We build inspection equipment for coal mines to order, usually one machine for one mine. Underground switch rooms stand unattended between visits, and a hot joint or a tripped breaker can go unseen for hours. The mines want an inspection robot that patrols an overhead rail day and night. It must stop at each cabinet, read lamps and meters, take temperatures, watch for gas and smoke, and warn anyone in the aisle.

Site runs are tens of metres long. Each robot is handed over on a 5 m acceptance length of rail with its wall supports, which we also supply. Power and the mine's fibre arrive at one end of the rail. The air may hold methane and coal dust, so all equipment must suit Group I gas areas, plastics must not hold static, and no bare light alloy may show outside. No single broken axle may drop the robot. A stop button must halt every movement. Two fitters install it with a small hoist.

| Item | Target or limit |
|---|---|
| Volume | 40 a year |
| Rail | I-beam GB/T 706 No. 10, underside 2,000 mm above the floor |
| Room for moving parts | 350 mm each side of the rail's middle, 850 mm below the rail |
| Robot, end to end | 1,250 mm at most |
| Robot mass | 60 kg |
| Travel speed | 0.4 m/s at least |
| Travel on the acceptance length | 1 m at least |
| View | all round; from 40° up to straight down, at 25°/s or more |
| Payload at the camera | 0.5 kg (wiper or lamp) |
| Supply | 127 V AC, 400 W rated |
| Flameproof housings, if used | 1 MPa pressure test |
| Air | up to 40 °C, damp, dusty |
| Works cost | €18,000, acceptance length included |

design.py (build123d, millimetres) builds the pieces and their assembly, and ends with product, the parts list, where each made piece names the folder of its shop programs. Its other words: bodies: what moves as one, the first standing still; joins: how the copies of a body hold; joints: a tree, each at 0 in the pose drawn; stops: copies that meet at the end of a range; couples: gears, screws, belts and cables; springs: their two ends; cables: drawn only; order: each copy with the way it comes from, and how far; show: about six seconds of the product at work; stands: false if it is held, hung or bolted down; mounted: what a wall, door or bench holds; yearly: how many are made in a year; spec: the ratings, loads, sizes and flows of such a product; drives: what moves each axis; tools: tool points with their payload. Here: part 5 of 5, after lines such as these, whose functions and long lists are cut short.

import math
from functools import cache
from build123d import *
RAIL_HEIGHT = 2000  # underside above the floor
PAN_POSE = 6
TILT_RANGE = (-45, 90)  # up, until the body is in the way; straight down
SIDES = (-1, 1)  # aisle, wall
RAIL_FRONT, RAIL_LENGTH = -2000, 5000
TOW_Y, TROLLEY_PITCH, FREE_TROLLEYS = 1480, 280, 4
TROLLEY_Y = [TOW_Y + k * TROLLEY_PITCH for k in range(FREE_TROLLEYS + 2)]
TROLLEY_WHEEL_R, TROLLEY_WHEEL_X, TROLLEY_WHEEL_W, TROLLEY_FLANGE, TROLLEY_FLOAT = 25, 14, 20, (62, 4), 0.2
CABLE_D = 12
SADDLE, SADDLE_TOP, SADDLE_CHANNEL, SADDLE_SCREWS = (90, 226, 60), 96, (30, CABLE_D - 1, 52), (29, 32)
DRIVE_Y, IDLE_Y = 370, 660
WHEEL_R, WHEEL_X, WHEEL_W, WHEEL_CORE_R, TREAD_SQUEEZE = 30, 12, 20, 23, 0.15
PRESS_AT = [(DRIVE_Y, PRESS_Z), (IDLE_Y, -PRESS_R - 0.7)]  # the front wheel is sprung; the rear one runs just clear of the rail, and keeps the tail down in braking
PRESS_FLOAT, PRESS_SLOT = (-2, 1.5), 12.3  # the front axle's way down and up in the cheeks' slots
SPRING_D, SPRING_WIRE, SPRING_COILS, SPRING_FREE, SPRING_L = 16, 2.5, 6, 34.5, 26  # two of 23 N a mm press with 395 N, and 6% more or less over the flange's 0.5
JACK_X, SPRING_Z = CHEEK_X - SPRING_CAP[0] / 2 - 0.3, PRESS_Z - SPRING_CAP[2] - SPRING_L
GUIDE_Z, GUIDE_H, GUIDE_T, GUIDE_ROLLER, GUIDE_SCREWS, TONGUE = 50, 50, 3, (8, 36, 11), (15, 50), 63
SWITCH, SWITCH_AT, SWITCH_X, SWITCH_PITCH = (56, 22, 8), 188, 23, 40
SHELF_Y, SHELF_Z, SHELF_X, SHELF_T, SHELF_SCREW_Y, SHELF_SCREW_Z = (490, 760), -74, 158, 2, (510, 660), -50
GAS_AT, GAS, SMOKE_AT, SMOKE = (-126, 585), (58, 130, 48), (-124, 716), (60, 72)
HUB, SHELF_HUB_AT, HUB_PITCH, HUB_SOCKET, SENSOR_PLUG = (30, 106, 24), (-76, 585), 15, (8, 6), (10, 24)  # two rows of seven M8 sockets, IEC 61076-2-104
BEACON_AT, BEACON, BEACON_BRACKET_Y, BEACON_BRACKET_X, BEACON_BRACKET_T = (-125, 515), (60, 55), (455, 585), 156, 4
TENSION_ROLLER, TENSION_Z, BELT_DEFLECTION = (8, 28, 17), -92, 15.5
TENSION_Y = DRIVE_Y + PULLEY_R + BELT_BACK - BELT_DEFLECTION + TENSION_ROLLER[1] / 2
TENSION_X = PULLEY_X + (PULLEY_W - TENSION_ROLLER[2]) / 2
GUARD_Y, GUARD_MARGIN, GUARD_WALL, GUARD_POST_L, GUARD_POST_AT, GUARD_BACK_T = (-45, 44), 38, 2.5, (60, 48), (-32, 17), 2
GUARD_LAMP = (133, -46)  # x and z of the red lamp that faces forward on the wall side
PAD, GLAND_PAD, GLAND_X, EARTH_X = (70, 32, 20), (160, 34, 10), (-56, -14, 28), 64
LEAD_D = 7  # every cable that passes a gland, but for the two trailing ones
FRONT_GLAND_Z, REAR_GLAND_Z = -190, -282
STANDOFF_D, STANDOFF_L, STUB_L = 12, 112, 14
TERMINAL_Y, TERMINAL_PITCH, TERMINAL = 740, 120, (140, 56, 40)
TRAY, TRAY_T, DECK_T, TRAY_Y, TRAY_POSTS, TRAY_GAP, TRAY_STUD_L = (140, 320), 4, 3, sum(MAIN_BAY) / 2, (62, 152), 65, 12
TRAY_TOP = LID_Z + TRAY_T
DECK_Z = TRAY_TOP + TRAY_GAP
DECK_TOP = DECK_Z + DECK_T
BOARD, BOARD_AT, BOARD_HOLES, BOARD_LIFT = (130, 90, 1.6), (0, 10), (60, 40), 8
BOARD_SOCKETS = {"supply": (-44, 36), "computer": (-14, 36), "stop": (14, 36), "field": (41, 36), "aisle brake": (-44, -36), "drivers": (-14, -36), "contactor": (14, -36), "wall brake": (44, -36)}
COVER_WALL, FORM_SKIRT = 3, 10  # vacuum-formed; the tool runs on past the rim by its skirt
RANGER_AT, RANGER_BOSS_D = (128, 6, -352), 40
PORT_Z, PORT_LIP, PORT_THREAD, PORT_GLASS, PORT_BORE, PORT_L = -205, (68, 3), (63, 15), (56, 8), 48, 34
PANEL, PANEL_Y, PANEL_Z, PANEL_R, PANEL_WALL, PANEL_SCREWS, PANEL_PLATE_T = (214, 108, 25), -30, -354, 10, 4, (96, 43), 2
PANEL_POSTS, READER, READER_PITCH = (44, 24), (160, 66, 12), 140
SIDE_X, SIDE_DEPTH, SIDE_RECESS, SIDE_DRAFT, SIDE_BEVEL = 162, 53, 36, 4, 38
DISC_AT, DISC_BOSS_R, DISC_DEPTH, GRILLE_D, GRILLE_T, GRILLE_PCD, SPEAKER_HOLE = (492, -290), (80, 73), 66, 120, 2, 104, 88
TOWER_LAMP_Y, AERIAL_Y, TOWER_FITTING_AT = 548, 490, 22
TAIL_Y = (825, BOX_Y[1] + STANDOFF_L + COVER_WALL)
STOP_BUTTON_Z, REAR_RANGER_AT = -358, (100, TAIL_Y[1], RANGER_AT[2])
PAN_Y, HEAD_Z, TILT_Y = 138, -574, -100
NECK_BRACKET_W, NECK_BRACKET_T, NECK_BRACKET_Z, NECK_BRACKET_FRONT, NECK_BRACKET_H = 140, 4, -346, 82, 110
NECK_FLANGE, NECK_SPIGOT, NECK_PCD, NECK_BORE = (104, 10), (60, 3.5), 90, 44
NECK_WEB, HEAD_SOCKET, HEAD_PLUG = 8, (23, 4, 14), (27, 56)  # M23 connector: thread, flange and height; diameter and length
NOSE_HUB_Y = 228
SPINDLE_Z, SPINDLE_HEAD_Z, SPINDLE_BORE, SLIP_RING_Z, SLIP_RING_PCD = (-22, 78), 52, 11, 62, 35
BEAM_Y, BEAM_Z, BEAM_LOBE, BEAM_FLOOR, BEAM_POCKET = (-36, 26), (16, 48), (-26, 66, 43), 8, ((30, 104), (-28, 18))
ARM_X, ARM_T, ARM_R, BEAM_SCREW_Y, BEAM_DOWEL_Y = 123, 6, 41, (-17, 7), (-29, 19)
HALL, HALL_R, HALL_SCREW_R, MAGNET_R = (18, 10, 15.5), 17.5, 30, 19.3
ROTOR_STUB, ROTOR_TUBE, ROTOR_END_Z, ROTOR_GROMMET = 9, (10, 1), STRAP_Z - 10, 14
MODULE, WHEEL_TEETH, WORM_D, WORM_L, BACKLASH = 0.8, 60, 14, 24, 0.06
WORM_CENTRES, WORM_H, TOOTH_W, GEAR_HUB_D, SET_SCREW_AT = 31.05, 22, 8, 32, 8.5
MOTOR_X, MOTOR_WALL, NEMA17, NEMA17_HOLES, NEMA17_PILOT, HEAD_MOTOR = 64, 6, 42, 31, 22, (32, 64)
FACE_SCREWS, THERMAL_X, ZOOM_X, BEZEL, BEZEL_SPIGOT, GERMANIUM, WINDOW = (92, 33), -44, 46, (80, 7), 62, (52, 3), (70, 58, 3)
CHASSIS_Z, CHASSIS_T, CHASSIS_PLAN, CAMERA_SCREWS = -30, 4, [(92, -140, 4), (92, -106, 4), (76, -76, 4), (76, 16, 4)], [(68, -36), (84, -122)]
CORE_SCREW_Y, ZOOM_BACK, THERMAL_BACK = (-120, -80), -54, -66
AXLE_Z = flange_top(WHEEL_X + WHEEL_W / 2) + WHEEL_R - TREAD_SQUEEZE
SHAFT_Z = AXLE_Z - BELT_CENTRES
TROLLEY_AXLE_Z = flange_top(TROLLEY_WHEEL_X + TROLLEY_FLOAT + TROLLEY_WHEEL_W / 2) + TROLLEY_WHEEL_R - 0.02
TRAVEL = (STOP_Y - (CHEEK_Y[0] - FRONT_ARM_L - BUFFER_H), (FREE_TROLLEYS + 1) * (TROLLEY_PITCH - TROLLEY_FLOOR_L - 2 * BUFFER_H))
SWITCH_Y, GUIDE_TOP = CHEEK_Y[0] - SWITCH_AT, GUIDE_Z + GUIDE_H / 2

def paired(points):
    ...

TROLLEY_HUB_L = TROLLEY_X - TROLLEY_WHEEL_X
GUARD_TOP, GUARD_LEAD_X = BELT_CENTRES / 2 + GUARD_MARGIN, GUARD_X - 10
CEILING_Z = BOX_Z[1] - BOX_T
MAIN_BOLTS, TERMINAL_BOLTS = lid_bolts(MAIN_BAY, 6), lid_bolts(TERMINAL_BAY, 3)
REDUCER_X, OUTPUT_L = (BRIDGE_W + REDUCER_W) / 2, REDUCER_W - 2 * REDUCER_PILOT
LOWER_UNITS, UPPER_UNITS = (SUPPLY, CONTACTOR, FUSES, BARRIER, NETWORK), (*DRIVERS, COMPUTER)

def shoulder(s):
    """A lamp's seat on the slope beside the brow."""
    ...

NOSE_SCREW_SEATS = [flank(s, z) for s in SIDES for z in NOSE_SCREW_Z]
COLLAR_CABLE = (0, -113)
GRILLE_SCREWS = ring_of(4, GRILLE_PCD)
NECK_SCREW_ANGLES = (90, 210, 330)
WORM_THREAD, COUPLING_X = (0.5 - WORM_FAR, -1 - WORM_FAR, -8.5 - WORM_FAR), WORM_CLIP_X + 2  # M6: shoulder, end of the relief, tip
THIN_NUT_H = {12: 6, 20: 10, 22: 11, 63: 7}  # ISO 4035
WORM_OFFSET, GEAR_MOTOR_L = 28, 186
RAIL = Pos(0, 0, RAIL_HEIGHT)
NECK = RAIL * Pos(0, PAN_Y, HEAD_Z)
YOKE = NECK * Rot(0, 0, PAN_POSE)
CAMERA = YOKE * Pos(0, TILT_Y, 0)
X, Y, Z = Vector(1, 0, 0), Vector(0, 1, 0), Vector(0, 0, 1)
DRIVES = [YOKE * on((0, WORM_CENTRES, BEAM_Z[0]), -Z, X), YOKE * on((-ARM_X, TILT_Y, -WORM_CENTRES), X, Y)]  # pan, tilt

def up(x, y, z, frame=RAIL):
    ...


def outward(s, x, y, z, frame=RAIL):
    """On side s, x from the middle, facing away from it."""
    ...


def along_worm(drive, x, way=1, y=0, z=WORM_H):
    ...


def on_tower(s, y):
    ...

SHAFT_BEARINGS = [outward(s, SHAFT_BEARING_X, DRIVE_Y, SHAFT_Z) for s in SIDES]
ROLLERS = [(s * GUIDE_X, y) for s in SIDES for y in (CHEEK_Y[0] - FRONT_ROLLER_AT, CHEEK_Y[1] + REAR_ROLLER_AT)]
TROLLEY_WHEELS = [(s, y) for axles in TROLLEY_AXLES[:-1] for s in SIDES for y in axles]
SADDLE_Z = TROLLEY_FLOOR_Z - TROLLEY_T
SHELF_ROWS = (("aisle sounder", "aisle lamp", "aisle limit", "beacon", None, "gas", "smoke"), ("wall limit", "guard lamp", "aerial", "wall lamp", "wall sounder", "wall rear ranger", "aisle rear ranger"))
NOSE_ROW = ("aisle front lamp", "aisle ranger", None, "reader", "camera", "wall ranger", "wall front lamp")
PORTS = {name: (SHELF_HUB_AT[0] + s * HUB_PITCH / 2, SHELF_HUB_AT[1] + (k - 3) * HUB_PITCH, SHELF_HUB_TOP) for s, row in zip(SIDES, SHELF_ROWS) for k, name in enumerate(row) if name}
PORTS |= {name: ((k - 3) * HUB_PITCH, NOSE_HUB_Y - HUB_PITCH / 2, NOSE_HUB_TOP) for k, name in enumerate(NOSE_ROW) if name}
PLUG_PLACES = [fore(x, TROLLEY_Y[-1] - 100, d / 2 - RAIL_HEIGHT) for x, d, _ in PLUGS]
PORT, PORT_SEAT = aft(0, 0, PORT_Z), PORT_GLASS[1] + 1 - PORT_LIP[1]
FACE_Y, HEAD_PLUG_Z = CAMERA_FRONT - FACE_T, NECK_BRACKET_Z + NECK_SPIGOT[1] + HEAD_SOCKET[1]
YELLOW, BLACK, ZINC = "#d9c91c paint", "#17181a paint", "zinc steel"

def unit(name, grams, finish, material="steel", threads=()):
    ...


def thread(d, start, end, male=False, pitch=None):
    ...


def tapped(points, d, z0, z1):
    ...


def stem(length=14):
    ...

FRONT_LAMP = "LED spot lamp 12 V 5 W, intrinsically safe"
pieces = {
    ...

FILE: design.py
    "Beacon": unit("amber LED beacon 12 V 2 W, intrinsically safe", 110, "#e07a30 plastic", "PC", stem()),
    "Warning lamp": unit("red LED warning lamp 12 V 1 W, intrinsically safe", 45, "#f0202a plastic", "PC", stem()),
    "Front lamp": unit(FRONT_LAMP, 170, BLACK, threads=stem()),
    "Front lamp lens": unit(FRONT_LAMP, 10, "#c9d2d6 plastic", "glass"),
    "Ultrasonic ranger": unit("ultrasonic range sensor 12 V 0.3 W, intrinsically safe", 45, "nickel", "brass", stem(30)),
    "Aerial": unit("whip aerial 2.4 GHz", 40, "black plastic", "PA6", stem()),
    "Sounder": unit("intrinsically safe loudspeaker 8 ohm 3 W", 280, "#5a2a1c paint", threads=tapped(GRILLE_SCREWS, 4, 0, -7)),
    "Emergency stop button": unit("emergency stop button 22 mm with flameproof contact block, two normally closed contacts, 24 V", 45, "red plastic", "PA6", [thread(22, (0, 0, 0), (0, 0, -18), True, 1.5)]),
    "Button nut": unit("panel nut M22 x 1.5", 5, "black plastic", "PA6", [thread(22, (0, 0, 0), (0, 0, THIN_NUT_H[22]), False, 1.5)]),
    "Port nut": unit("gland lock nut M63 x 1.5", 60, "nickel", "brass", [thread(63, (0, 0, 0), (0, 0, THIN_NUT_H[63]))]),
    "Tag reader": unit("RFID tag reader with aerial, 12 V 2 W, intrinsically safe", 130, "green plastic", "FR4", tapped(paired([(READER_PITCH / 2, 0)]), 4, 0, 7)),
    "Forward camera": unit("network camera 12 V 3 W, intrinsically safe", 170, BLACK, "aluminium"),
    "Zoom camera": unit("network zoom block camera 30x, 12 V 4 W, intrinsically safe", 270, BLACK, "aluminium", tapped([(0, y) for y in CORE_SCREW_Y], 4, CHASSIS_Z, CHASSIS_Z + 8)),
    "Thermal camera": unit("network thermal camera core 640 x 512, 12 V 2 W, intrinsically safe", 170, BLACK, "aluminium", tapped([(0, y) for y in CORE_SCREW_Y], 4, CHASSIS_Z, CHASSIS_Z + 8)),
    "Port glass": unit("toughened borosilicate window 56 x 8", 44, "#15142e plastic", "glass"),
    "Germanium window": unit("germanium window 52 x 3, hard-coated", 34, "#3a3424 plastic", "glass"),
    "Camera window": unit("toughened glass window 70 x 58 x 3", 30, "#2a1c34 plastic", "glass"),
}
pieces["Trolley pin"]["threads"] = [thread(8, (0, 0, TROLLEY_HUB_L + 2.5), (0, 0, TROLLEY_HUB_L + 15), True)]
pieces["Port bezel"]["threads"] = [thread(PORT_THREAD[0], (0, 0, 2.5), (0, 0, PORT_THREAD[1]), True)]
pieces["Worm"]["threads"] = [thread(6, (0, 0, WORM_THREAD[1]), (0, 0, WORM_THREAD[2]), True)]


def n(name, *numbers):
    """Copies of a piece by their numbers."""
    return [f"{name}-{k}" for k in numbers or (1,)]


def lot(name, count, k=0):
    """The k-th batch of count copies."""
    return n(name, *range(k * count + 1, (k + 1) * count + 1))


def put(copies, way=None, travel=80, **more):
    return {"put": copies, **({"from": list(way), "travel": travel} if way else {}), **more}


def moved(copies, *path):
    return {"put": copies, "path": [list(p) for p in path]}


def group(name, *steps):
    return {"group": name, "steps": list(steps)}


def sub(name):
    return ["@" + name]


def members(step):
    return [c for c in step.get("put", []) if c[0] != "@"] + [c for s in step.get("steps", []) for c in members(s)]


def rings(name, k):
    return n(f"{name} inner ring", k) + n(f"{name} outer ring", k)


def joined(copies, others, how):
    """Each copy with its own other, or all with the one."""
    return [[a, b, how] for a, b in zip(copies, others * (len(copies) if len(others) == 1 else 1))]


HX, HY = X.rotate(Axis.Z, PAN_POSE), Y.rotate(Axis.Z, PAN_POSE)  # the yoke's axes
SIDE_NAMES = ("aisle", "wall")


def clip_steps(k):
    return [*[moved(n("Rail clip", 2 * k + i + 1), X * 20 * s, Z * -120) for i, s in enumerate(SIDES)], put(lot("Clip bolt", 2, k), Z)]


def bracket_steps(k):
    name, hanger = f"bracket {k + 1}", f"hanger {k + 1}"
    return [group(name, put(n("Bracket post", k + 1)), put(lot("Wall plate", 2, k), X), put(n("Bracket arm", k + 1), -X), put(n("Bracket stay", k + 1), Z - X), put(lot("Chain lug", 2, k) + n("Chain lug", 5)[k:], -Z),
                  *[put(n("Tube plug", 3 * k + j + 1), way) for j, way in enumerate((-Z, Z, -X))]),
            group(hanger, put(n("Hanger plate", k + 1)), put(n("Hanger lug", k + 1), Z)),
            put(sub(hanger), Z), *clip_steps(k), put(sub(name), Z), put(lot("Chain", 2, k), -Y), put(lot("Chain washer", 4, k), -Y), put(lot("Chain bolt", 2, k) + lot("Lug bolt", 2, k), -Y),
            put(n("Slack chain", k + 1), Y), put(lot("Chain washer", 2, 4 + k), Y), put(lot("Chain nut", 4, k), Y)]


RAIL_FITTINGS = [group("brace hanger", put(n("Hanger plate", 3)), put(n("Chain lug", 6), Z)), put(sub("brace hanger"), Z), *clip_steps(2),
                 put(lot("Brace bolt", 2), -X), moved(n("Rail brace"), X * 30, Y * -100, Z * 300), put(lot("Brace nut", 2), X, 30),
                 group("tag", put(n("Tag arm")), put(n("Position tag"), -Z), put(n("Tag screw"), -Z)), put(sub("tag"), Z), *clip_steps(3),
                 *[step for i, s in enumerate(SIDES) for step in (put(n("Limit magnet", i + 1), X * s), put(lot("Magnet screw", 2, i), X * s))]]


def tie_steps(*numbers):
    return [put(n("Trolley tie", *numbers), -Y, 150), put(n("Tie bolt", *numbers), -X, 130), put(n("Tie nut", *numbers), X)]


def trolley_group(k):
    """The wheels go in after the saddle's screws, which lie under them. The towing trolley's front tie waits for the tow bar."""
    wheels = []
    for c, (s, _) in enumerate(TROLLEY_WHEELS[4 * k:4 * k + 4], 4 * k + 1):
        name = f"trolley wheel {c}"
        wheels += [group(name, put(n("Trolley pin", c)), put(n("Trolley wheel", c), X * s)), moved(sub(name), X * -16 * s, Z * 80), put(n("Trolley nut", c), X * s)]
    buffers = [step for i, s in enumerate(SIDES) for step in (put(n("Buffer", 5 + 2 * k + i), Y * s), put(n("Buffer nut", 5 + 2 * k + i), Y * -s, 30))]
    floor = group(f"trolley {k + 1} floor", put(n("Trolley floor", k + 1)), *buffers)
    return group(f"trolley {k + 1}", put(n("Cable saddle", k + 1)), put(lot("Saddle insert", 4, k), Z), floor, put(sub(floor["group"]), Z), put(lot("Trolley side", 2, k), Z), put(lot("Saddle screw", 4, k), Z, 160),
                 *tie_steps(*range(max(2 * k + 1, 2), 2 * k + 3)), *wheels)


def cheek_group(i):
    out, side, c = X * SIDES[i], SIDE_NAMES[i], i + 1
    steps = [put(n("Carriage cheek", c))]
    for j, kind in enumerate(("Drive", "Idler")):
        w = 2 * i + j + 1
        housing, wheel, axle = (f"{side} {kind.lower()} {what}" for what in ("housing", "wheel", "axle"))
        steps += [group(housing, put(n(f"{kind} housing", c)), put(rings("Bearing", 2 * w - 1), -out), put(n(f"{kind} spacer", c), out), put(rings("Bearing", 2 * w), out)),
                  put(sub(housing), out), put(lot("Housing screw", 4, w - 1), out),
                  group(wheel, put(n("Wheel hub", w)), put(n("Wheel tread", w), in_place="poured")),  # moulded on
                  group(axle, put(n(f"{kind} axle", c)), *[put(n("Key", 4 * i + 1), Y * SIDES[i])][j:], put(sub(wheel), out, 160)),
                  put(sub(axle), -out, 160), put(n("Axle collar", w), out),
                  *[put(n("Key", 4 * i + 2), Y * SIDES[i], 20), put(n("Plain pulley", c), out)][2 * j:], put(n("Axle washer", w), out), put(n("Axle nut", w), out)]
    for j, (kind, way) in enumerate((("Front", -Y), ("Rear", Y))):
        r, arm = 2 * i + j + 1, f"{side} {kind.lower()} guide"
        roller = f"{arm} roller"
        switch = [put(n("Limit switch", c), Z), put(lot("Limit switch screw", 2, i), Z)][2 * j:]
        steps += [group(arm, put(n(f"{kind} guide arm", c)), put(n("Buffer", r), way), put(n("Buffer nut", r), -way, 20), put(n("Roller spacer", 2 * r - 1), -out),
                        put(n("Side roller ring", r) + n("Side roller", r), -out), put(n("Roller spacer", 2 * r), -out), put(n("Roller bolt", r), Z), put(n("Roller nut", r), -Z), *switch),
                  put(sub(arm), out), put(lot("Guide arm screw", 2, r - 1), out)]
    hook_screws = [put(n("Lifting bracket"), out), put(lot("Lifting screw", 2) + n("Hook screw", 5, 6), out)] if i else [put(lot("Hook screw", 4), out)]
    return group(f"{side} cheek", *steps, put(lot("Drop hook", 2, i), -out), *hook_screws, put(lot("Guard post", 2, i), out), put(lot("Guard post screw", 2, i), -out),
                 put(n("Tension bolt", c), -out, 130))


def pressure_wheel_steps(k, axle, *fittings):
    c, name, aisle, wall = k + 1, ("front pressure wheel", "rear pressure wheel")[k], 2 * k + 1, 2 * k + 2
    return [group(name, put(n("Pressure hub", c)), put(n("Pressure tread", c), in_place="poured"),  # moulded on
                  put(rings("Bearing", 10 + aisle), -X), put(rings("Bearing", 10 + wall), X), put(n(axle), X, 100), put(n("Pressure clip", aisle), Y), put(n("Pressure clip", wall), -Y), *fittings),
            put(sub(name), X)]


CARRIAGE = group(
    "carriage", cheek_group(0), put(sub("aisle cheek")),
    *[step for k in (1, 2) for step in (group(f"cross block {k}", put(n("Cross block", k)), put(n("Block dowel", k), -X), put(n("Block dowel", k + 2), X)), put(sub(f"cross block {k}"), X))],
    put(lot("Block screw", 4), -X),
    *pressure_wheel_steps(0, "Sprung axle", put(n("Spring cap", 1), -X), put(n("Spring cap", 2), X), put(lot("Cap set screw", 2), Z), put(lot("Pressure spring", 2), -Z), put(lot("Spring seat", 2), -Z),
                          group("jack", put(n("Jack bar")), put(lot("Jack bolt", 2), -Z)), put(sub("jack"), -Z)),  # its bolts stay backed off, and the springs slack, until both cheeks are on
    put(lot("Jack bar screw", 2), -X),
    *pressure_wheel_steps(1, "Pressure axle"), put(n("Pressure washer", 1), -X), put(n("Pressure screw", 1), -X), put(n("Tow bar"), -X), put(n("Tow screw"), -X), put(n("Tow nut"), X),
    cheek_group(1), put(sub("wall cheek"), X), put(lot("Block screw", 4, 1), X), put(lot("Jack bar screw", 2, 1), X), put(n("Pressure washer", 2), X), put(n("Pressure screw", 2), X),
    put(n("Sensor shelf"), -X, 150), put(lot("Shelf fixing screw", 2), -X), put(n("Sensor hub", 1) + n("Gas detector") + n("Smoke sensor"), Z, 30), put(lot("Shelf screw", 6), -Z),
    put(n("Beacon bracket"), -X, 150), put(lot("Bracket screw", 2), -X), put(lot("Eye bolt", 3), Z), put(lot("Eye nut", 3), -Z, 20), moved(n("Beacon"), Z * -20, X * -100), put(n("Stem nut", 8), Z))

WELDMENT = group(
    "box weldment", put(n("Box hood")), put(n("Weld stub", 5, 6, 7), -Z, 240), put(n("Box side", 1), -X), put(n("Box side", 2), X), put(lot("Box rib", 2), -Z, 240),
    group("partition", put(n("Partition")), put(n("Gland pad", 2), Y)), put(sub("partition"), -Z, 240),
    put(n("Drive boss", 1), -X), put(n("Drive boss", 2), X), put(n("Flange frame"), -Z), put(lot("Carriage pad", 2), Z), put(n("Gland pad", 1), -Y), put(n("Gland pad", 3), Y),
    put(n("Neck bracket"), -Y), put(lot("Weld stub", 4), -Y), put(lot("Cover standoff", 3), -X), put(lot("Cover standoff", 3, 1), X), put(n("Cover standoff", 7, 8, 9, 10), Y))


MOTORS = group("travel motors", put(n("Motor bridge")),
               *[step for i, s in enumerate(SIDES) for step in (put(n("Travel gear motor", i + 1) + n("Reducer output", i + 1), X * s), put(lot("Motor bolt", 4, i), X * s))])


def travel_drive_steps(i):
    out, c, name = X * SIDES[i], i + 1, f"{SIDE_NAMES[i]} cartridge"
    return [group(name, put(n("Shaft cartridge", c)), put(n("Cartridge seal", c), -out), put(n("Flamepath bush", c), out), put(rings("Bearing", 8 + c), out), put(n("Drive shaft", c), -out, 100), put(n("Shaft seal", c), out),
                  put(n("Seal sleeve", c), out), put(n("Key", 4 * i + 3, 4 * i + 4), Y * SIDES[i], 20)),
            put(sub(name), out, 110), put(lot("Cartridge screw", 4, i), out), moved(n("Shaft collar", c), out * -11, Z * -240), put(n("Shaft clip", c), -Z, 240),
            put(n("Pulley", c), out), put(n("Shaft washer", c), out), put(n("Shaft nut", c), out)]


ELECTRONICS = group(
    "electronics", put(n("Main lid")), put(lot("Lid rib", 2), -Z), put(lot("Tray stud", 4), Z), put(n("Main lid seal"), Z),  # the studs are shot on after the lid is ground
    group("lower deck", put(n("Lower tray")), put([f"{p}-1" for p in ("Power supply", "Drive contactor", "Fuse block", "Safety barrier", "Ethernet switch", "Fan")], Z), put(lot("Lower tray screw", 12), -Z)),
    put(sub("lower deck"), Z), put(lot("Tray post", 4), Z),
    group("upper deck", put(n("Upper tray")), put(lot("Board standoff", 4), -Z), put(lot("Servo driver", 2) + n("Computer") + n("IO board"), Z), put(lot("Upper tray screw", 6), -Z), put(lot("Board screw", 4), Z)),
    put(sub("upper deck"), Z), put(lot("Tray post screw", 4), Z))


def worm_drive_group(k, along, away):
    c = k + 1
    return group(("pan drive", "tilt drive")[k], put(n("Worm bracket", c)), put(n("Worm", c), -along), put(rings("Worm bearing", 2 * k + 1), -along), moved(rings("Worm bearing", 2 * k + 2), along * 18, away * 40),
                 put(n("Worm spacer", c), along, 60), put(n("Worm clip", c), along.cross(away), 30), put(n("Worm nut", c), -along), put(n("Coupling", c), along, 60),
                 put(n("Head gear motor", c) + n("Head motor shaft", c), along), put(lot("Coupling screw", 2, k), away, 20), put(lot("Head motor screw", 4, k), -along, 14))


TILTING = group(
    "tilt shaft", put(n("Tilt shaft")), put(n("Camera block", 1), -HX, 100), put(n("Camera block", 2), HX, 100), put(lot("Block set screw", 2), -HY),
    put(n("Camera seal", 1), -HX), put(n("Camera seal", 2), HX),
    put(n("Camera chassis"), -Z), put(n("Zoom camera") + n("Thermal camera"), Z), put(lot("Chassis screw", 8), -Z),
    group("camera top", put(n("Camera upper shell")), put(lot("Camera insert", 4), -Z), put(n("Face insert", 2, 4), -HY)), put(sub("camera top"), Z, 100),
    group("camera bottom", put(n("Camera lower shell")), put(n("Face insert", 1, 3), -HY), put(n("Side insert", 1), -HX), put(n("Side insert", 2), HX),
          put(n("Camera back gasket") + lot("Camera side gasket", 2), Z)),
    put(sub("camera bottom"), -Z), put(lot("Camera screw", 4), -Z), put(n("Side screw", 1), -HX), put(n("Side screw", 2), HX),
    group("face", put(n("Face plate")), put(lot("Payload insert", 4), -HY), put(n("Lens bezel"), -HY), put(n("Germanium window"), HY), put(n("Camera window"), -HY), put(n("Face gasket"), HY)),
    put(sub("face"), -HY), put(lot("Face screw", 4), -HY),
    put(n("Tilt seal", 1), -HX), put(n("Tilt seal", 2), HX),
    group("tilt wheel", put(n("Worm wheel", 2)), put(n("Home magnet", 2), -HX)), put(sub("tilt wheel"), -HX), put(n("Wheel set screw", 2), -HY), put(n("Stop collar"), HX), put(n("Stop screw"), -HY))

PAN_TILT = group(
    "pan-tilt head", put(n("Yoke beam")), put(lot("Beam dowel", 2), -HX), put(lot("Beam dowel", 2, 1), HX), put(rings("Head bearing", 1), -Z), put(n("Spindle spacer"), Z), put(rings("Head bearing", 2), Z),
    put(n("Home sensor", 1), -Z), put(n("Home sensor screw", 1), -Z), put(n("Pan spindle"), Z, 100),
    group("pan wheel", put(n("Worm wheel", 1)), put(n("Home magnet", 1), Z)), put(sub("pan wheel"), -Z), put(n("Spindle nut"), -Z), put(n("Wheel set screw", 1), -X),
    worm_drive_group(0, HX, -Z), put(sub("pan drive"), HY), put(lot("Bracket dowel", 2), Z), put(lot("Pan bracket screw", 2), Z),
    group("slip ring", put(n("Slip ring") + n("Slip ring rotor")), put(n("Rotor tube"), -Z)), put(sub("slip ring"), Z, 140), put(lot("Slip ring screw", 3), Z),
    group("strap", put(n("Rotor strap")), put(n("Rotor grommet"), -Z)), put(sub("strap"), -Z), put(lot("Strap screw", 2), -Z),
    group("stop arm", put(n("Arm plate", 2)), put(lot("Tilt stop pin", 2), -HX), put(rings("Head bearing", 4), -HX)), put(sub("stop arm"), HX), put(lot("Beam screw", 2, 1), HX),
    TILTING, put(sub("tilt shaft"), -HX, 320),
    group("drive arm", put(n("Arm plate", 1)), put(rings("Head bearing", 3), HX), put(n("Home sensor", 2), HX), put(n("Home sensor screw", 2), HX)), put(sub("drive arm"), -HX), put(lot("Beam screw", 2), -HX),
    worm_drive_group(1, HY, HX), put(sub("tilt drive"), -Z), put(lot("Bracket dowel", 2, 1), -HX), put(lot("Tilt bracket screw", 2), -HX),
    group("yoke top", put(n("Yoke upper shell")), put(lot("Yoke insert", 4), -Z)), put(sub("yoke top"), Z, 140),
    group("yoke bottom", put(n("Yoke lower shell")), put(n("Yoke outer gasket") + n("Yoke inner gasket"), Z)), put(sub("yoke bottom"), -Z, 100), put(lot("Yoke screw", 4), -Z, 100),
    *[step for i, s in enumerate(SIDES) for step in (put(n("Tilt cap", i + 1), HX * s), put(lot("Cap screw", 4, i), HX * s))],
    group("neck", put(n("Neck tube")), put(n("Neck flange"), Z), put(n("Neck seal"), -Z)), put(sub("neck"), Z),
    *[put(n("Neck screw", k + 1), X.rotate(Axis.Z, angle), 20) for k, angle in enumerate(NECK_SCREW_ANGLES)], put(n("Head socket"), Z))

NOSE = group(
    "nose", put(n("Nose")), *[put(n("Front lamp", k) + n("Front lamp lens", k), shoulder(1).z_dir) for k in (1, 2)], moved(lot("Stem nut", 2), shoulder(1).z_dir * -20, Y * 140),
    put(lot("Ultrasonic ranger", 2), -Y), put(lot("Stem nut", 2, 1), Y, 240),
    group("port", put(n("Port bezel")), put(n("Port glass"), -Y), put(n("Forward camera"), Y), put(n("Port set screw"), X)), put(sub("port"), -Y), put(n("Port nut"), Y, 240),
    group("panel", put(n("Panel plate")), put(n("Panel grommet"), Y), put(lot("Panel spacer", 4), Y), put(lot("Panel plate screw", 4), -Y), put(n("Tag reader"), -Y), put(lot("Reader screw", 2), Y),
          put(n("White panel"), -Y), put(lot("Panel screw", 4), Y)),
    put(sub("panel"), -Y), put(lot("Panel post screw", 4), Y, 260))


def side_cover_steps(i):
    out, name = X * SIDES[i], f"{SIDE_NAMES[i]} cover"
    top = Z.rotate(Axis.Y, SIDES[i] * SIDE_DRAFT)
    return [group(name, put(n(name.capitalize())), put(n("Sounder", i + 1), -out), put(n("Sounder grille", i + 1), out), put(lot("Grille screw", 4, i), out),
                  put(n("Warning lamp", i + 1) + n("Aerial")[:i], top), put(n("Stem nut", 5 + i) + n("Stem nut", 7)[:i], -top, 25)),
            put(sub(name), out), put(lot("Cover washer", 3, i), out), put(lot("Cover screw", 3, i), out)]


def belt_steps(i):
    out, c, guard = X * SIDES[i], i + 1, f"{SIDE_NAMES[i]} guard"
    fittings = [put(n("Warning lamp", 3), -Y), put(n("Stem nut", 9), Y, 20)] if i else [put(n("Blanking plug"), -Y)]
    return [put(n("Guard back", c), out), put(lot("Guard spacer", 2, i), out), put(n("Belt", c), in_place="threaded"),  # looped over the pulleys
            put(n("Tension post", c), out, 120), put(n("Tension roller ring", c) + n("Tension roller", c), out), put(n("Tension washer", c), out), put(n("Tension nut", c), out),
            group(guard, put(n("Belt guard", c)), *fittings), put(sub(guard), out), put(lot("Guard washer", 2, i), out), put(lot("Guard screw", 2, i), out)]


def plugs(*rows):
    return n("Sensor plug", *[k for k, name in enumerate(PORTS, 1) if any(name in row for row in rows)])


ROBOT = group(
    "robot", WELDMENT, put(sub("box weldment")), put(n("Terminal block"), -Z, 260), put(lot("Terminal screw", 2), -Z, 260), put(lot("Pad dowel", 2), Z),
    put(lot("Lead gland", 3), -Y, 30), moved(n("Cable gland", 1) + n("Lead gland", 4, 5), Y * 40, Z * -120), put(n("Cable gland", 2, 3) + n("Lead gland", 6), Y),
    moved(n("Earth washer", 1), Y * 30, Z * -120), moved(n("Earth stud", 1), Y * 30, Z * -120), put(n("Earth washer", 2), Y), put(n("Earth stud", 2), Y),
    MOTORS, put(sub("travel motors"), -Z, 240), *travel_drive_steps(0), *travel_drive_steps(1), put(n("Bridge washer"), -Z, 240), put(n("Bridge screw"), -Z, 240),
    ELECTRONICS, put(sub("electronics"), -Z, 140), put(lot("Lid screw", len(MAIN_BOLTS)), -Z),
    group("terminal lid", put(n("Terminal lid")), put(n("Terminal lid seal"), Z)), put(sub("terminal lid"), -Z), put(n("Lid screw", *range(len(MAIN_BOLTS) + 1, len(MAIN_BOLTS + TERMINAL_BOLTS) + 1)), -Z),
    put(n("Sensor hub", 2), Z, 40), put(lot("Hub screw", 2), -Z),
    group("collar", put(n("Collar")), *[put(n("Collar insert", k + 1), seat.z_dir) for k, seat in enumerate(NOSE_SCREW_SEATS)]), put(sub("collar"), -Y, 240),
    put(lot("Collar washer", 4), -Y), put(lot("Collar screw", 4), -Y),
    PAN_TILT, put(sub("pan-tilt head"), -Z), put(lot("Neck flange screw", 4), Z), put(n("Head plug"), Z), moved(plugs(NOSE_ROW), Z * 45, Y * -200), NOSE, put(sub("nose"), -Y, 260),
    *[put(n("Nose screw", k + 1), seat.z_dir) for k, seat in enumerate(NOSE_SCREW_SEATS)],
    CARRIAGE, put(sub("carriage"), Z, 120), put(lot("Hanging washer", 4), Z, 200), put(lot("Hanging screw", 4), Z, 200),
    *belt_steps(0), *belt_steps(1),
    group("tail", put(n("Tail")), put(lot("Grommet", 2), Y), put(n("Emergency stop button"), Y), put(n("Button nut"), -Y, 100), put(lot("Ultrasonic ranger", 2, 1), Y), put(n("Stem nut", 10, 11), -Y, 100)),
    put(sub("tail"), Y, 120),
    put(n("Cover washer", 7, 8, 9, 10), Y), put(n("Cover screw", 7, 8, 9, 10), Y), *side_cover_steps(0), *side_cover_steps(1), put(plugs(*SHELF_ROWS), Z, 30))

TROLLEYS = [trolley_group(k) for k in range(FREE_TROLLEYS + 2)]
# On site the brackets go onto the wall first, and the rail is hung from them
order = [put(n("Rail")), *bracket_steps(0), *bracket_steps(1), *RAIL_FITTINGS,
         TROLLEYS[-1], put(sub(TROLLEYS[-1]["group"]), -Z, 180), put(lot("Clamp spacer", 4), Y, 200), put(lot("Clamp bolt", 2), -X, 130), put(lot("Clamp nut", 2), X),
         *[step for k in range(FREE_TROLLEYS, -1, -1) for step in (TROLLEYS[k], put(sub(f"trolley {k + 1}"), -Y, TROLLEY_Y[k] - RAIL_FRONT + 150))],
         ROBOT, put(sub("robot"), -Y, TOW_Y - RAIL_FRONT + 50), *tie_steps(1),
         put(n("End stop", 1), -X), put(n("End stop", 2), X), put(lot("End stop bolt", 2), -X), put(lot("End stop nut", 2), X), put(n("Supply plug") + n("Data plug"), Z)]

# Bodies and joints
bodies, joints, couples = {"rail": []}, [], []


def spot(x, y, z, frame=RAIL):
    return list((frame * Pos(x, y, z)).position)


def turning(name, carrier, place, copies, **more):
    """A body that turns about the z of place."""
    bodies[name] = copies
    joints.append({"name": name, "type": "hinge", "on": carrier, "moves": name, "at": list(place.position), "axis": list(place.z_axis.direction), **more})


def rolling(name, carrier, place, copies, slide="travel"):
    """A wheel whose first copy rolls on the rail."""
    turning(name, carrier, place, copies)
    couples.append({"follows": name, "drive": slide, "between": ["Rail-1", copies[0]], "friction": True})


joints.append({"name": "travel", "type": "slide", "on": "rail", "moves": "robot", "at": spot(0, DRIVE_Y, 0), "axis": [0, 1, 0], "range": list(TRAVEL)})
joints.append({"name": "pan", "type": "hinge", "on": "robot", "moves": "yoke", "at": spot(0, 0, 0, NECK), "axis": [0, 0, 1], "range": [-180 - PAN_POSE, 180 - PAN_POSE]})
# A stop pin stands just past each end. With the head turned more than 100 degrees from ahead, the controller keeps it below the side covers, at 30 degrees upward; with a wiper or lamp on, at 20 there and at 40 elsewhere
joints.append({"name": "tilt", "type": "hinge", "on": "yoke", "moves": "camera", "at": spot(0, 0, 0, CAMERA), "axis": list(HX), "range": list(TILT_RANGE)})
for i, (s, side) in enumerate(zip(SIDES, SIDE_NAMES)):
    c = i + 1
    for j, (kind, y) in enumerate((("Drive", DRIVE_Y), ("Idler", IDLE_Y))):
        w = 2 * i + j + 1
        keyed_on = (n("Key", 4 * i + 1, 4 * i + 2) + n("Plain pulley", c)) * (1 - j)
        rolling(f"{side} {kind.lower()} wheel", "robot", outward(s, WHEEL_X, y, AXLE_Z), [f"{p}-{w}" for p in ("Wheel tread", "Wheel hub", "Axle collar", "Axle washer", "Axle nut")]
                + n(f"{kind} axle", c) + n(f"{kind} spacer", c) + n("Bearing inner ring", 2 * w - 1, 2 * w) + keyed_on)
        rolling(f"{side} {('front', 'rear')[j]} roller", "robot", up(*ROLLERS[w - 1], GUIDE_Z), n("Side roller", w))
    turning(f"{side} drive shaft", "robot", SHAFT_BEARINGS[i], [f"{p}-{c}" for p in ("Drive shaft", "Reducer output", "Seal sleeve", "Shaft washer", "Shaft nut", "Shaft clip", "Shaft collar", "Pulley")]
            + n("Bearing inner ring", 8 + c) + n("Key", 4 * i + 3, 4 * i + 4))
    # The shaft drives the wheel, and the wheel the travel
    couples.append({"follows": f"{side} drive shaft", "drive": f"{side} drive wheel", "between": n("Pulley", c) + n("Plain pulley", c), "belt": f"Belt-{c}"})
    turning(f"{side} tension roller", "robot", outward(s, TENSION_X, TENSION_Y, TENSION_Z), n("Tension roller", c))  # the belt turns it
bodies["sprung axle"] = n("Sprung axle") + lot("Pressure clip", 2) + lot("Spring cap", 2) + lot("Cap set screw", 2) + lot("Bearing inner ring", 2, 5)
joints.append({"name": "pinch", "type": "slide", "on": "robot", "moves": "sprung axle", "at": spot(0, *PRESS_AT[0]), "axis": [0, 0, 1], "range": [PRESS_FLOAT[0], 0]})
front_wheel, rear_wheel = (n("Pressure tread", k + 1) + n("Pressure hub", k + 1) + lot("Bearing outer ring", 2, 5 + k) for k in (0, 1))
rolling("front pressure wheel", "sprung axle", outward(1, 0, *PRESS_AT[0]), front_wheel)
turning("rear pressure wheel", "robot", outward(1, 0, *PRESS_AT[1]), rear_wheel)
for k, y in enumerate(TROLLEY_Y[:-1]):
    name = f"trolley {k + 1}"
    if k:
        joints.append({"name": name, "type": "slide", "on": "rail", "moves": name, "at": spot(0, y, 0), "axis": [0, 1, 0], "range": [end * (1 - k / (FREE_TROLLEYS + 1)) for end in TRAVEL]})
        # The loops pull the trolleys out one after another and the buffers push them together
        couples.append({"follows": name, "drive": "travel", "ratio": 1 - k / (FREE_TROLLEYS + 1), "cable": True})
    for j, (s, at) in enumerate(TROLLEY_WHEELS[4 * k:4 * k + 4], 1):
        rolling(f"{name} wheel {j}", name if k else "robot", outward(s, TROLLEY_WHEEL_X, at, TROLLEY_AXLE_Z), n("Trolley wheel", 4 * k + j), name if k else "travel")
for k, axis in enumerate(("pan", "tilt")):
    c = k + 1
    turning(f"{axis} worm", "yoke", along_worm(DRIVES[k], 0), [f"{p}-{c}" for p in ("Worm", "Worm spacer", "Worm clip", "Worm nut", "Coupling", "Head motor shaft")] + lot("Worm bearing inner ring", 2, k) + lot("Coupling screw", 2, k))
    # The worm drives the wheel, 60 to 1
    couples.append({"follows": f"{axis} worm", "drive": axis, "ratio": -WHEEL_TEETH, "between": [f"Worm-{c}", f"Worm wheel-{c}"]})

NECK_COPIES = [f"{p}-1" for p in ("Neck tube", "Neck flange", "Neck seal", "Head socket", "Pan spindle", "Spindle spacer", "Spindle nut", "Slip ring", "Worm wheel", "Wheel set screw", "Home magnet")]
NECK_COPIES += lot("Neck screw", 3) + lot("Slip ring screw", 3) + lot("Head bearing inner ring", 2)
for name, copies in (("camera", [c for c in members(TILTING) if "Tilt seal" not in c] + lot("Head bearing inner ring", 2, 1)),
                     ("yoke", [c for c in members(PAN_TILT) if c not in NECK_COPIES]),
                     ("robot", members(ROBOT) + members(TROLLEYS[0]) + members(group("tie", *tie_steps(1)))),
                     *[(t["group"], members(t)) for t in TROLLEYS[1:-1]]):
    bodies[name] = [c for c in copies if not any(c in taken for taken in bodies.values())]

joins = [
    # MAG fillet welds
    *[j for k in (0, 1) for j in joined(lot("Wall plate", 2, k) + n("Bracket arm", k + 1) + n("Bracket stay", k + 1), n("Bracket post", k + 1), "weld")
      + joined(lot("Chain lug", 2, k) + n("Bracket stay", k + 1), n("Bracket arm", k + 1), "weld")],
    *joined(lot("Hanger lug", 2) + n("Chain lug", 6, 5), lot("Hanger plate", 3) + n("Bracket arm"), "weld"),
    *joined(lot("Box side", 2) + n("Partition") + lot("Box rib", 2) + n("Flange frame") + lot("Carriage pad", 2) + n("Gland pad", 1, 3) + n("Neck bracket") + lot("Weld stub", 7) + n("Cover standoff", 7, 8, 9, 10), n("Box hood"), "weld"),
    *[j for i in (0, 1) for j in joined(n("Flange frame") + n("Partition") + lot("Box rib", 2) + n("Drive boss", i + 1) + lot("Cover standoff", 3, i), n("Box side", i + 1), "weld")],
    *joined(n("Gland pad", 2) + n("Flange frame"), n("Partition"), "weld"),
    *joined(lot("Tray stud", 4) + lot("Lid rib", 2), n("Main lid"), "weld"),
    ["Neck flange-1", "Neck tube-1", "weld"],
    # Treads are moulded onto their hubs
    *joined(lot("Wheel tread", 4) + lot("Pressure tread", 2), lot("Wheel hub", 4) + lot("Pressure hub", 2), "overmould"),
    # Bearings, bushes, seals and pins; bearings and bushes go in with retaining compound besides
    *joined(lot("Bearing outer ring", 14), [f"{kind} housing-{c}" for c in (1, 2) for kind in ("Drive", "Drive", "Idler", "Idler")] + lot("Shaft cartridge", 2) + n("Pressure hub", 1, 1, 2, 2), "press"),
    *joined(lot("Flamepath bush", 2) + lot("Shaft seal", 2), lot("Shaft cartridge", 2) * 2, "press"),
    *joined(lot("Head bearing outer ring", 4), n("Yoke beam", 1, 1) + lot("Arm plate", 2), "press"),
    *joined(lot("Worm bearing outer ring", 4), n("Worm bracket", 1, 1, 2, 2), "press"),
    *joined(lot("Block dowel", 4) + lot("Beam dowel", 4) + lot("Tilt stop pin", 2), n("Cross block", 1, 2, 1, 2) + n("Yoke beam") * 4 + n("Arm plate", 2, 2), "press"),
    *joined(lot("Pad dowel", 2) + lot("Bracket dowel", 4), lot("Carriage pad", 2) + n("Yoke beam", 1, 1) + n("Arm plate", 1, 1), "press"),
    # The standoffs are clinched, and the knurled inserts melted in
    *joined(lot("Board standoff", 4), n("Upper tray"), "press"),
    *[j for k in range(len(TROLLEY_Y)) for j in joined(lot("Saddle insert", 4, k), n("Cable saddle", k + 1), "press")],
    *joined(lot("Collar insert", 4), n("Collar"), "press"),
    *joined(lot("Yoke insert", 4), n("Yoke upper shell"), "press"),
    *joined(lot("Camera insert", 4) + n("Face insert", 2, 4), n("Camera upper shell"), "press"),
    *joined(n("Face insert", 1, 3) + lot("Side insert", 2), n("Camera lower shell"), "press"),
    *joined(lot("Payload insert", 4), n("Face plate"), "press"),
    # Rubber and ribs that grip, and clips
    ["Neck seal-1", "Neck tube-1", "press"],
    ["Rotor grommet-1", "Rotor tube-1", "press"],

    *joined(lot("Tube plug", 6), [c for k in (1, 2) for c in n("Bracket post", k, k) + n("Bracket arm", k)], "press"),
    *joined(lot("Worm clip", 2) + lot("Pressure clip", 4) + lot("Shaft clip", 2), lot("Worm", 2) + n("Sprung axle", 1, 1) + n("Pressure axle", 1, 1) + lot("Drive shaft", 2), "snap"),
    *joined(lot("Grommet", 2) + n("Panel grommet") + n("Rotor grommet") + n("Blanking plug"), n("Tail", 1, 1) + n("Panel plate") + n("Rotor strap") + n("Belt guard"), "snap"),
    # Foam tapes stick to one side of their seam; windows, home magnets and the rotor's tube are cemented
    *joined(n("Yoke outer gasket") + n("Yoke inner gasket"), n("Yoke lower shell"), "glue"),
    *joined(n("Camera back gasket") + lot("Camera side gasket", 2), n("Camera lower shell"), "glue"),
    ["Face gasket-1", "Face plate-1", "glue"],
    ["Rotor tube-1", "Slip ring rotor-1", "glue"],
    *joined(n("Port glass") + n("Germanium window") + n("Camera window") + n("Lens bezel") + lot("Home magnet", 2), n("Port bezel") + n("Lens bezel") + n("Face plate", 1, 1) + lot("Worm wheel", 2), "glue"),
]


def laid(d, finish, *stretches):
    """A cable round corners, bent at a little over three diameters. A stretch is (body, frame, corner, corner, ...)."""
    path = [(body, Vector(spot(*p, frame))) for body, frame, *points in stretches for p in points]
    ways = [(b[1] - a[1]).normalized() for a, b in zip(path, path[1:])]
    through = [(*path[0], ways[0])]
    for (body, corner), u, v in zip(path[1:], ways, ways[1:]):
        lead = 3.3 * d * math.tan(math.radians(u.get_angle(v)) / 2)
        through += [(body, corner - u * lead, u), (body, corner + v * lead, v)]
    return {"d": d, "finish": finish, "through": [[body, list(at), list(way)] for body, at, way in through + [(*path[-1], ways[-1])]]}


def wire(d, *points, finish="black rubber"):
    return laid(d, finish, ("robot", RAIL, *points))


def festoon(finish, x, sag, plug, gland_x, *inside):
    """From its plug up the wall, over every saddle with a loop between, and through the tail to a gland. Each saddle squeezes it by 1."""
    r, arch_z, last = SADDLE_CHANNEL[2] + SADDLE_CHANNEL[1] / 2, SADDLE_Z - sum(SADDLE_CHANNEL[1:]), TROLLEY_Y[-1]
    foot, through = plug.position, []
    through += [("rail", foot, Y), ("rail", Vector(foot.X, last + r, 250), Z), ("rail", Vector(foot.X, last + r, RAIL_HEIGHT / 2), Z)]
    for k in range(len(TROLLEY_Y) - 1, -1, -1):
        y, body = TROLLEY_Y[k], "rail" if TROLLEY_Y[k] == last else f"trolley {k + 1}" if k else "robot"
        through += [(body, spot(x, y + u, arch_z + v), way) for u, v, way in ((r, 0, Z), (0, r, -Y), (-r, 0, -Z))]
        through += [(body, spot(x, y - TROLLEY_PITCH / 2, -sag), -Y)] if k else []
    through += [("robot", spot((x + gland_x) / 2, (TOW_Y + TAIL_Y[1]) / 2 + 40, REAR_GLAND_Z - 90), -Y)]
    cable = wire(CABLE_D, (gland_x, TAIL_Y[1] + 40, REAR_GLAND_Z), *inside, finish=finish)
    cable["through"][:0] = [[body, list(at), list(way)] for body, at, way in through]
    return cable


def in_head(*points):
    """A lead from the slip ring's rotor to a part on the yoke."""
    # In the rotor's tube the leads are sixteen thin cores
    return "yoke", YOKE, (0, 0, SLIP_RING_Z - ROTOR_STUB), (0, 0, ROTOR_END_Z - 11), *points


def socket(name):
    """Where a plug meets the IO board."""
    x, y = BOARD_SOCKETS[name]
    return BOARD_AT[0] + x, TRAY_Y + BOARD_AT[1] + y, DECK_Z + BOARD_LIFT + BOARD[2]


def to_board(name, height):
    x, y, z = socket(name)
    return (x, y, height), (x, y, z)


def plugged(d, name, *points, z=-12, **look):
    """A lead that rises to z from its plug on a hub."""
    x, y, top = PORTS[name]
    return wire(d, (x, y, top + SENSOR_PLUG[1]), (x, y, z), *points, **look)


def under_rail(name, x):
    """Where a lead from the shelf hub comes out on the wall side, through the cheeks' windows."""
    return x, PORTS[name][1], -12


# Supply rails
#   127 V AC, 2.7 A  (7 A for a moment) orange trailing cable, terminal block with 10 A fuse, power supply; its earth core goes to the earth stud
#   24 V, 21 A       (42 A for 5 s) power supply to the fuse block; the loads take 13 A with the drivers at their setting and 34 A at the drivers' peak
#                    25 A to the contactor, 5 A to the barrier, 3 A to the IO board, which feeds the computer, 1 A each to Ethernet switch and fan
#   24 V drives      contactor to both servo drivers, set to 4.5 A each and 15 A for 2 s, in 2.5 mm2
#   12 V, 5 x 1.5 A  barrier to the head's cameras (0.5 A), the nose hub (1.3 A) and the shelf hub (1.15 A);
#                    the fourth and fifth, for the pan and the tilt motor (1.3 A each), are fed from the contactor
#   5 V, 0.5 A       regulator on the IO board
# Drives and inputs
#   travel motors    servo drivers, by a motor cable and an encoder cable each; the drivers hang on the board's RS-485 bus
#   travel brakes    two 24 V outputs of the IO board, fed through the stop button
#   head motors      drivers and encoders on their backs; each reads its own home sensor
#   slip ring        16 of its 18 ways: three 12 V supplies (6), RS-485 (2), Ethernet for each camera (8)
#   cameras          12 V and Ethernet from the barrier, for the head through the slip ring and the hollow tilt shaft
#   nose hub         lamps, front rangers, tag reader, forward camera
#   shelf hub        gas, smoke, beacon, warning lamps, sounders, aerial, and the rear rangers, which are gated short of the towing trolley
#   stop button      in series with the coils of contactor and brakes: opened, it drops all four motors and the brakes close
#   limit switches   each through a relay of the barrier and the IO board to one inhibit input of both servo drivers: it stops travel that way, and leaves the other free
# Heat: a patrol leaves about 100 W in the box. The lower tray leads the supply's share into the lid, and the fan brings the rest to the walls; 0.53 m2 shed it at 24 K
# Leads are tied to the posts, trays and brackets that they pass; the ties are left out
RED, BLUE, GREY = "red rubber", "blue rubber", "grey rubber"
TERMINAL_Z = CEILING_Z - STUB_L - TERMINAL[2]
SUPPLY_TOP, CONTACTOR_TOP, FUSE_TOP, BARRIER_TOP, NETWORK_TOP = (TRAY_TOP + unit[1][2] for unit in LOWER_UNITS)
DRIVER_TOP, COMPUTER_TOP = (DECK_TOP + unit[1][2] for unit in UPPER_UNITS[1:])
MOTOR_Z, HEAD_MOTOR_END = SHAFT_Z + WORM_OFFSET, MOTOR_X + HEAD_MOTOR[1] - 8
PAN_MOTOR_Z, TILT_MOTOR_X = BEAM_Z[0] - WORM_H, WORM_H - ARM_X
TOWER_STEM = (on_tower(1, TOWER_LAMP_Y) * Pos(0, 0, -14)).position - RAIL.position
G1, G2, G3 = GLAND_X

cables = [
    festoon("#e2602a rubber", -7, 600, PLUG_PLACES[0], G1, (G1, 748, REAR_GLAND_Z), (-42, 748, TERMINAL_Z)),
    festoon("#1c1f2a rubber", 7, 700, PLUG_PLACES[1], G2, (G2, 656, REAR_GLAND_Z)),
    # Each lead between box and trays lies in a loop that lets the main lid down by 180; those between the trays keep within the frame's opening
    # Terminal chamber, fibre and stop button
    wire(3, (G2, 656, REAR_GLAND_Z), (G2, 644, REAR_GLAND_Z), (G2, 644, -160), (-66, 600, -160), (-66, 600, -349), (-52, 600, -349), finish=BLUE),
    wire(LEAD_D, (-30, 720, TERMINAL_Z), (G1, 732, REAR_GLAND_Z + 34), (G1, 732, REAR_GLAND_Z), (G1, 637, REAR_GLAND_Z), (G1, 637, -195), (-59, 560, -195), (-59, 560, SUPPLY_TOP)),
    wire(4, (42, 730, TERMINAL_Z), (EARTH_X, 730, REAR_GLAND_Z), (EARTH_X, 686, REAR_GLAND_Z), finish="green rubber"),
    wire(LEAD_D, (0, TAIL_Y[1] - 32, STOP_BUTTON_Z + 9.5), (0, TAIL_Y[1] - 32, -215), (60, 870, -215), (G3, 876, REAR_GLAND_Z), (G3, 637, REAR_GLAND_Z), (G3, 637, -195), *to_board("stop", -195), finish=RED),
    # 24 V
    wire(4, (0, 340, SUPPLY_TOP), (0, 340, -306), (34, 406, -306), (34, 406, FUSE_TOP), finish=RED),
    wire(4, (46, 400, -350), (46, 396, -350), finish=RED),
    *[wire(4, (x, 330, -330), (x, 316, -330), (x, 316, -252), (to, 334, -252), (to, 334, DRIVER_TOP), finish=RED) for x, to in ((34, -46), (41, 20))],
    wire(3, (32, 430, FUSE_TOP), (32, 430, -312), (-62, 536, -312), (-62, 536, -272), *to_board("supply", -272), finish=RED),
    wire(3, (38, 430, FUSE_TOP), (38, 430, -318), (-8, 580, -318), (-8, 580, NETWORK_TOP), finish=RED),
    *[wire(2, (32, y, FUSE_TOP), (32, y, z - 12), (-25, 370, z), (-25, 326.5, z), finish=colour) for y, z, colour in ((419, -307, RED), (415, -310, BLUE))],
    wire(3, (46, 436, -350), (46, 439, -350), finish=RED),
    wire(3, (60, 390, CONTACTOR_TOP), (60, 390, -302), (60, 445, -302), (60, 445, BARRIER_TOP), finish=RED),
    wire(3, (49, 330, -330), (49, 316, -330), (49, 316, -258), *to_board("contactor", -258), finish=RED),
    # Travel motors, encoders and brakes
    *[wire(6, (s * 52, 422, DRIVER_TOP), (s * 52, 422, -223), (s * 69, 545, -223), (s * 20, 545, -223), (s * REDUCER_X, 455, -223), (s * REDUCER_X, 455, MOTOR_Z - 28), finish="orange rubber") for s in SIDES],
    *[wire(4, (s * 32, 422, DRIVER_TOP), (s * 32, 422, -214), (s * 36, 620, -214), (s * REDUCER_X, 620, MOTOR_Z), (s * REDUCER_X, DRIVE_Y + GEAR_MOTOR_L, MOTOR_Z), finish=GREY) for s in SIDES],
    *[wire(3, *[(s * REDUCER_X, y, z) for y, z in ((510, MOTOR_Z - 28), (510, -213), (592, -213), (592, -240))], *to_board(f"{side} brake", -240)) for s, side in zip(SIDES, SIDE_NAMES)],
    # Data
    wire(3, (-22, 422, DRIVER_TOP), (-22, 422, -256), *to_board("drivers", -256), finish=GREY),
    wire(3, (-12, 334, DRIVER_TOP), (-12, 334, -256), (12, 334, -256), (12, 334, DRIVER_TOP), finish=GREY),
    wire(4, (-36, 538, COMPUTER_TOP), (-36, 538, -246), *to_board("computer", -246), finish=GREY),
    wire(3, (60, 533, BARRIER_TOP), (60, 533, -256), *to_board("field", -256), finish=GREY),
    wire(4, (-52, 582, -280), (-66, 582, -280), (-66, 582, -349), (-52, 582, -349), finish=BLUE),
    *[wire(3, (x, 590, NETWORK_TOP), (x, 590, -312), (x, 545, -312), (x, 545, BARRIER_TOP), finish=BLUE) for x in (30, 35, 40)],
    # From the barrier through the front glands to the head's plug, the nose hub and the shelf hub
    *[wire(LEAD_D, (60, y, BARRIER_TOP), (60, y, z), (60, 612, z), (0, 612, z), (0, 500, z), (x, 440, z), (x, 400, -244), (gland, 313, -244), (gland, 313, FRONT_GLAND_Z), (gland, bend, FRONT_GLAND_Z), *on_to)
      for x, y, z, gland, bend, on_to in (
          (-9, 563, -250, G1, 200, [(0, PAN_Y, -215), (0, PAN_Y, HEAD_PLUG_Z + HEAD_PLUG[1])]),
          (0, 552, -242, G2, 186, [(G2, 186, -330), (G2, NOSE_HUB_Y - HUB[0] / 2, -330)]),
          (9, 542, -234, G3, 205, [(0, 205, COLLAR_CABLE[1]), (0, 296, COLLAR_CABLE[1]), (-72, 306, COLLAR_CABLE[1]), (-72, 460, COLLAR_CABLE[1]), (-72, 460, -64), (-72, SHELF_HUB_AT[1] - HUB[1] / 2, -64)]))],
    wire(LEAD_D, (0, PAN_Y, NECK_BRACKET_Z + NECK_SPIGOT[1] - NECK_WEB), (0, PAN_Y, HEAD_Z + SLIP_RING_Z + 38)),
    # Nose: the leads' slack lets it stand 120 ahead while they are plugged in
    *[plugged(4, f"{side} front lamp", (s * 150, 200, -215), (s * 150, 190, -280), (s * 140, 140, -280), *[shoulder(s).offset(z).origin for z in (-50, -14)], z=-215) for s, side in zip(SIDES, SIDE_NAMES)],
    *[plugged(4, f"{side} ranger", (s * 100, 150, -240), (s * 110, 185, -370), (s * RANGER_AT[0], 80, RANGER_AT[2]), (s * RANGER_AT[0], RANGER_AT[1] + 30, RANGER_AT[2]), z=-240) for s, side in zip(SIDES, SIDE_NAMES)],
    plugged(5, "camera", (40, 175, -222), (40, 175, -140), (0, 110, -140), (0, 110, PORT_Z), (0, PORT_SEAT + 60, PORT_Z), z=-222, finish=BLUE),
    plugged(4, "reader", (45, 110, -265), (-50, 100, -265), (-50, 60, -340), (0, 40, PANEL_Z), (0, PANEL_Y - 3, PANEL_Z), z=-265),
    # Carriage, side covers and tail
    plugged(4, "gas", (-110, 607, -12), (-110, 607, SHELF_Z + GAS[2])),
    plugged(4, "smoke", (-82, 670, -12), (-82, SMOKE_AT[1], -62), (SMOKE_AT[0] + SMOKE[0] / 2 - 4, SMOKE_AT[1], -62)),
    plugged(4, "beacon", (-78, BEACON_AT[1], 55), (BEACON_AT[0] + BEACON[0] / 2, BEACON_AT[1], 55), z=20),
    *[plugged(4, f"{side} limit", *cross, (s * 60, 450, z), (s * 60, 450, GUIDE_TOP + 4), (s * 60, SWITCH_Y, GUIDE_TOP + 4), (s * (SWITCH_X + SWITCH[1] / 2), SWITCH_Y, GUIDE_TOP + 4), z=z)
      for s, side, z, cross in zip(SIDES, SIDE_NAMES, (0, -12), ([], [under_rail("wall limit", 60)]))],
    *[plugged(4, name, under_rail(name, 125), (125, PORTS[name][1], -178), (TOWER_STEM.X, to, -178), (TOWER_STEM.X, to, TOWER_STEM.Z)) for name, to in (("aerial", AERIAL_Y), ("wall lamp", TOWER_LAMP_Y))],
    plugged(3, "guard lamp", under_rail("guard lamp", GUARD_LEAD_X), *[(x, y, GUARD_LAMP[1]) for x, y in ((GUARD_LEAD_X, 440), (GUARD_LEAD_X, 352), (GUARD_LAMP[0], DRIVE_Y + GUARD_Y[0] + 14))]),
    plugged(4, "aisle lamp", (-108, 515, -12), (-130, 474, -100), (-130, 474, -178), (-TOWER_STEM.X, TOWER_LAMP_Y, -178), (-TOWER_STEM.X, TOWER_LAMP_Y, TOWER_STEM.Z)),
    *[plugged(4, f"{side} sounder", start, (s * 140, y, -110), (s * 140, y, -200), (s * 140, *DISC_AT), (s * (SIDE_X + DISC_DEPTH - COVER_WALL - 44), *DISC_AT))
      for s, side, y, start in zip(SIDES, SIDE_NAMES, (452, 608), ((-86, 500, -12), under_rail("wall sounder", 140)))],
    *[plugged(4, f"{side} rear ranger", (x, 650, z), (x, 812, -80), (x, 812, -170), (s * REAR_RANGER_AT[0], 850, -240), *[(s * REAR_RANGER_AT[0], y, REAR_RANGER_AT[2]) for y in (850, TAIL_Y[1] - 30)], z=z)
      for s, side, x, z in zip(SIDES, SIDE_NAMES, (-70, -64), (-12, -6))],
    # Head: motors, home sensors to their drivers, and a loop round the tilt shaft for each camera
    laid(3, "black rubber", in_head((108, WORM_CENTRES, -49), (HEAD_MOTOR_END, WORM_CENTRES, PAN_MOTOR_Z - HEAD_MOTOR[0] / 2))),
    laid(3, "black rubber", in_head((-40, 20, -49), (-60, 20, -WORM_CENTRES), (TILT_MOTOR_X + HEAD_MOTOR[0] / 2, TILT_Y + HEAD_MOTOR_END, -WORM_CENTRES))),
    laid(2.5, GREY, ("yoke", YOKE, (HALL[1] / 2, -HALL_SCREW_R, 8), (112, -HALL_SCREW_R, 8), (HEAD_MOTOR_END, WORM_CENTRES - HEAD_MOTOR[0] / 2, PAN_MOTOR_Z))),
    laid(2.5, GREY, ("yoke", YOKE, (-112, TILT_Y + HALL[1] / 2, 24), (-112, -66, 24), (-112, -44, 2), (TILT_MOTOR_X, 20, 2), (TILT_MOTOR_X, TILT_Y + HEAD_MOTOR_END, HEAD_MOTOR[0] / 2 - WORM_CENTRES))),
    *[laid(3, BLUE, in_head((24 + z, -38 + z, -49), (70, -38 + z, -49), (98 + z, -38 + z, -40), (100 + z, TILT_Y + 20, -36), (100 + z, TILT_Y - 34, -32)),
           ("camera", CAMERA, (102, -34, z), (102, 0, z), (x / 7, 0, z), (x / 7, -24, z), (x, -36, z), (x, back, z)))
      for x, z, back in ((ZOOM_X, 1.7, ZOOM_BACK), (THERMAL_X, -1.7, THERMAL_BACK))],
]

product = {
    "name": "Rail-hung mine inspection robot",
    "yearly": 40,
    "pieces": pieces,
    "bodies": bodies,
    "joins": joins,
    "joints": joints,
    "couples": couples,
    "stops": [{"joint": "travel", "at": TRAVEL[0], "between": ["Buffer-1", "End stop-1"]}, {"joint": "travel", "at": TRAVEL[1], "between": ["Buffer-6", "Buffer-7"]},
              {"joint": "pinch", "at": PRESS_FLOAT[0], "between": ["Sprung axle-1", "Carriage cheek-1"]}, {"joint": "pinch", "at": 0, "between": ["Pressure tread-1", "Rail-1"]},
              *[{"joint": "tilt", "at": end, "between": ["Stop screw-1", f"Tilt stop pin-{k}"]} for k, end in enumerate(TILT_RANGE, 1)]],
    "springs": [{"copy": f"Pressure spring-{k}", "from": ["robot", spot(s * JACK_X, DRIVE_Y, SPRING_Z)], "to": ["sprung axle", spot(s * JACK_X, DRIVE_Y, SPRING_Z + SPRING_L)]} for k, s in enumerate(SIDES, 1)],
    "drives": [
        # Each gear motor gives 0.32 N m x 20 x 0.6 = 3.8 N m at a wheel of radius 30, or 125 N, and 94 N with its driver set to 4.5 A of 6; 150 rpm is 0.47 m/s
        *[{"joint": "travel", "by": n("Travel gear motor", k) + n("Reducer output", k), "rated": 94, "peak": 250, "speed": 470, "brake": True} for k in (1, 2)],
        # Each head motor gives 0.25 N m x 60 x 0.35 = 5.2 N m through its greased worm, and 6 at the barrier's 1.5 A; 400 rpm is 40 degrees a second
        {"joint": "pan", "by": ["Head gear motor-1", "Head motor shaft-1"], "rated": 5, "peak": 6, "speed": 40},
        {"joint": "tilt", "by": ["Head gear motor-2", "Head motor shaft-2"], "rated": 5, "peak": 6, "speed": 30},
    ],
    "tools": [{"on": "Face plate-1", "at": spot(0, FACE_Y, 0, CAMERA), "payload_kg": 0.5}],
    "cables": cables,
    "order": order,
    "show": [{"move": {"travel": -850}, "seconds": 2}, {"move": {"pan": -100, "tilt": 25}, "seconds": 1.5}, {"light": True, "seconds": 0.4}, {"move": {"tilt": 80}, "seconds": 1},
             {"move": {"pan": 90, "tilt": -20}, "seconds": 1.5}, {"move": {"travel": 0, "pan": 0, "tilt": 0}, "seconds": 2}],
    "stands": False,
    "mounted": lot("Wall plate", 4),  # their rock anchors are left out
    "spec": {"grams": 60000 + pieces["Rail"]["grams"] + 4100 + 2 * 11000 + len(TROLLEY_Y) * 2200, "volts": 127, "watts": 400},
}
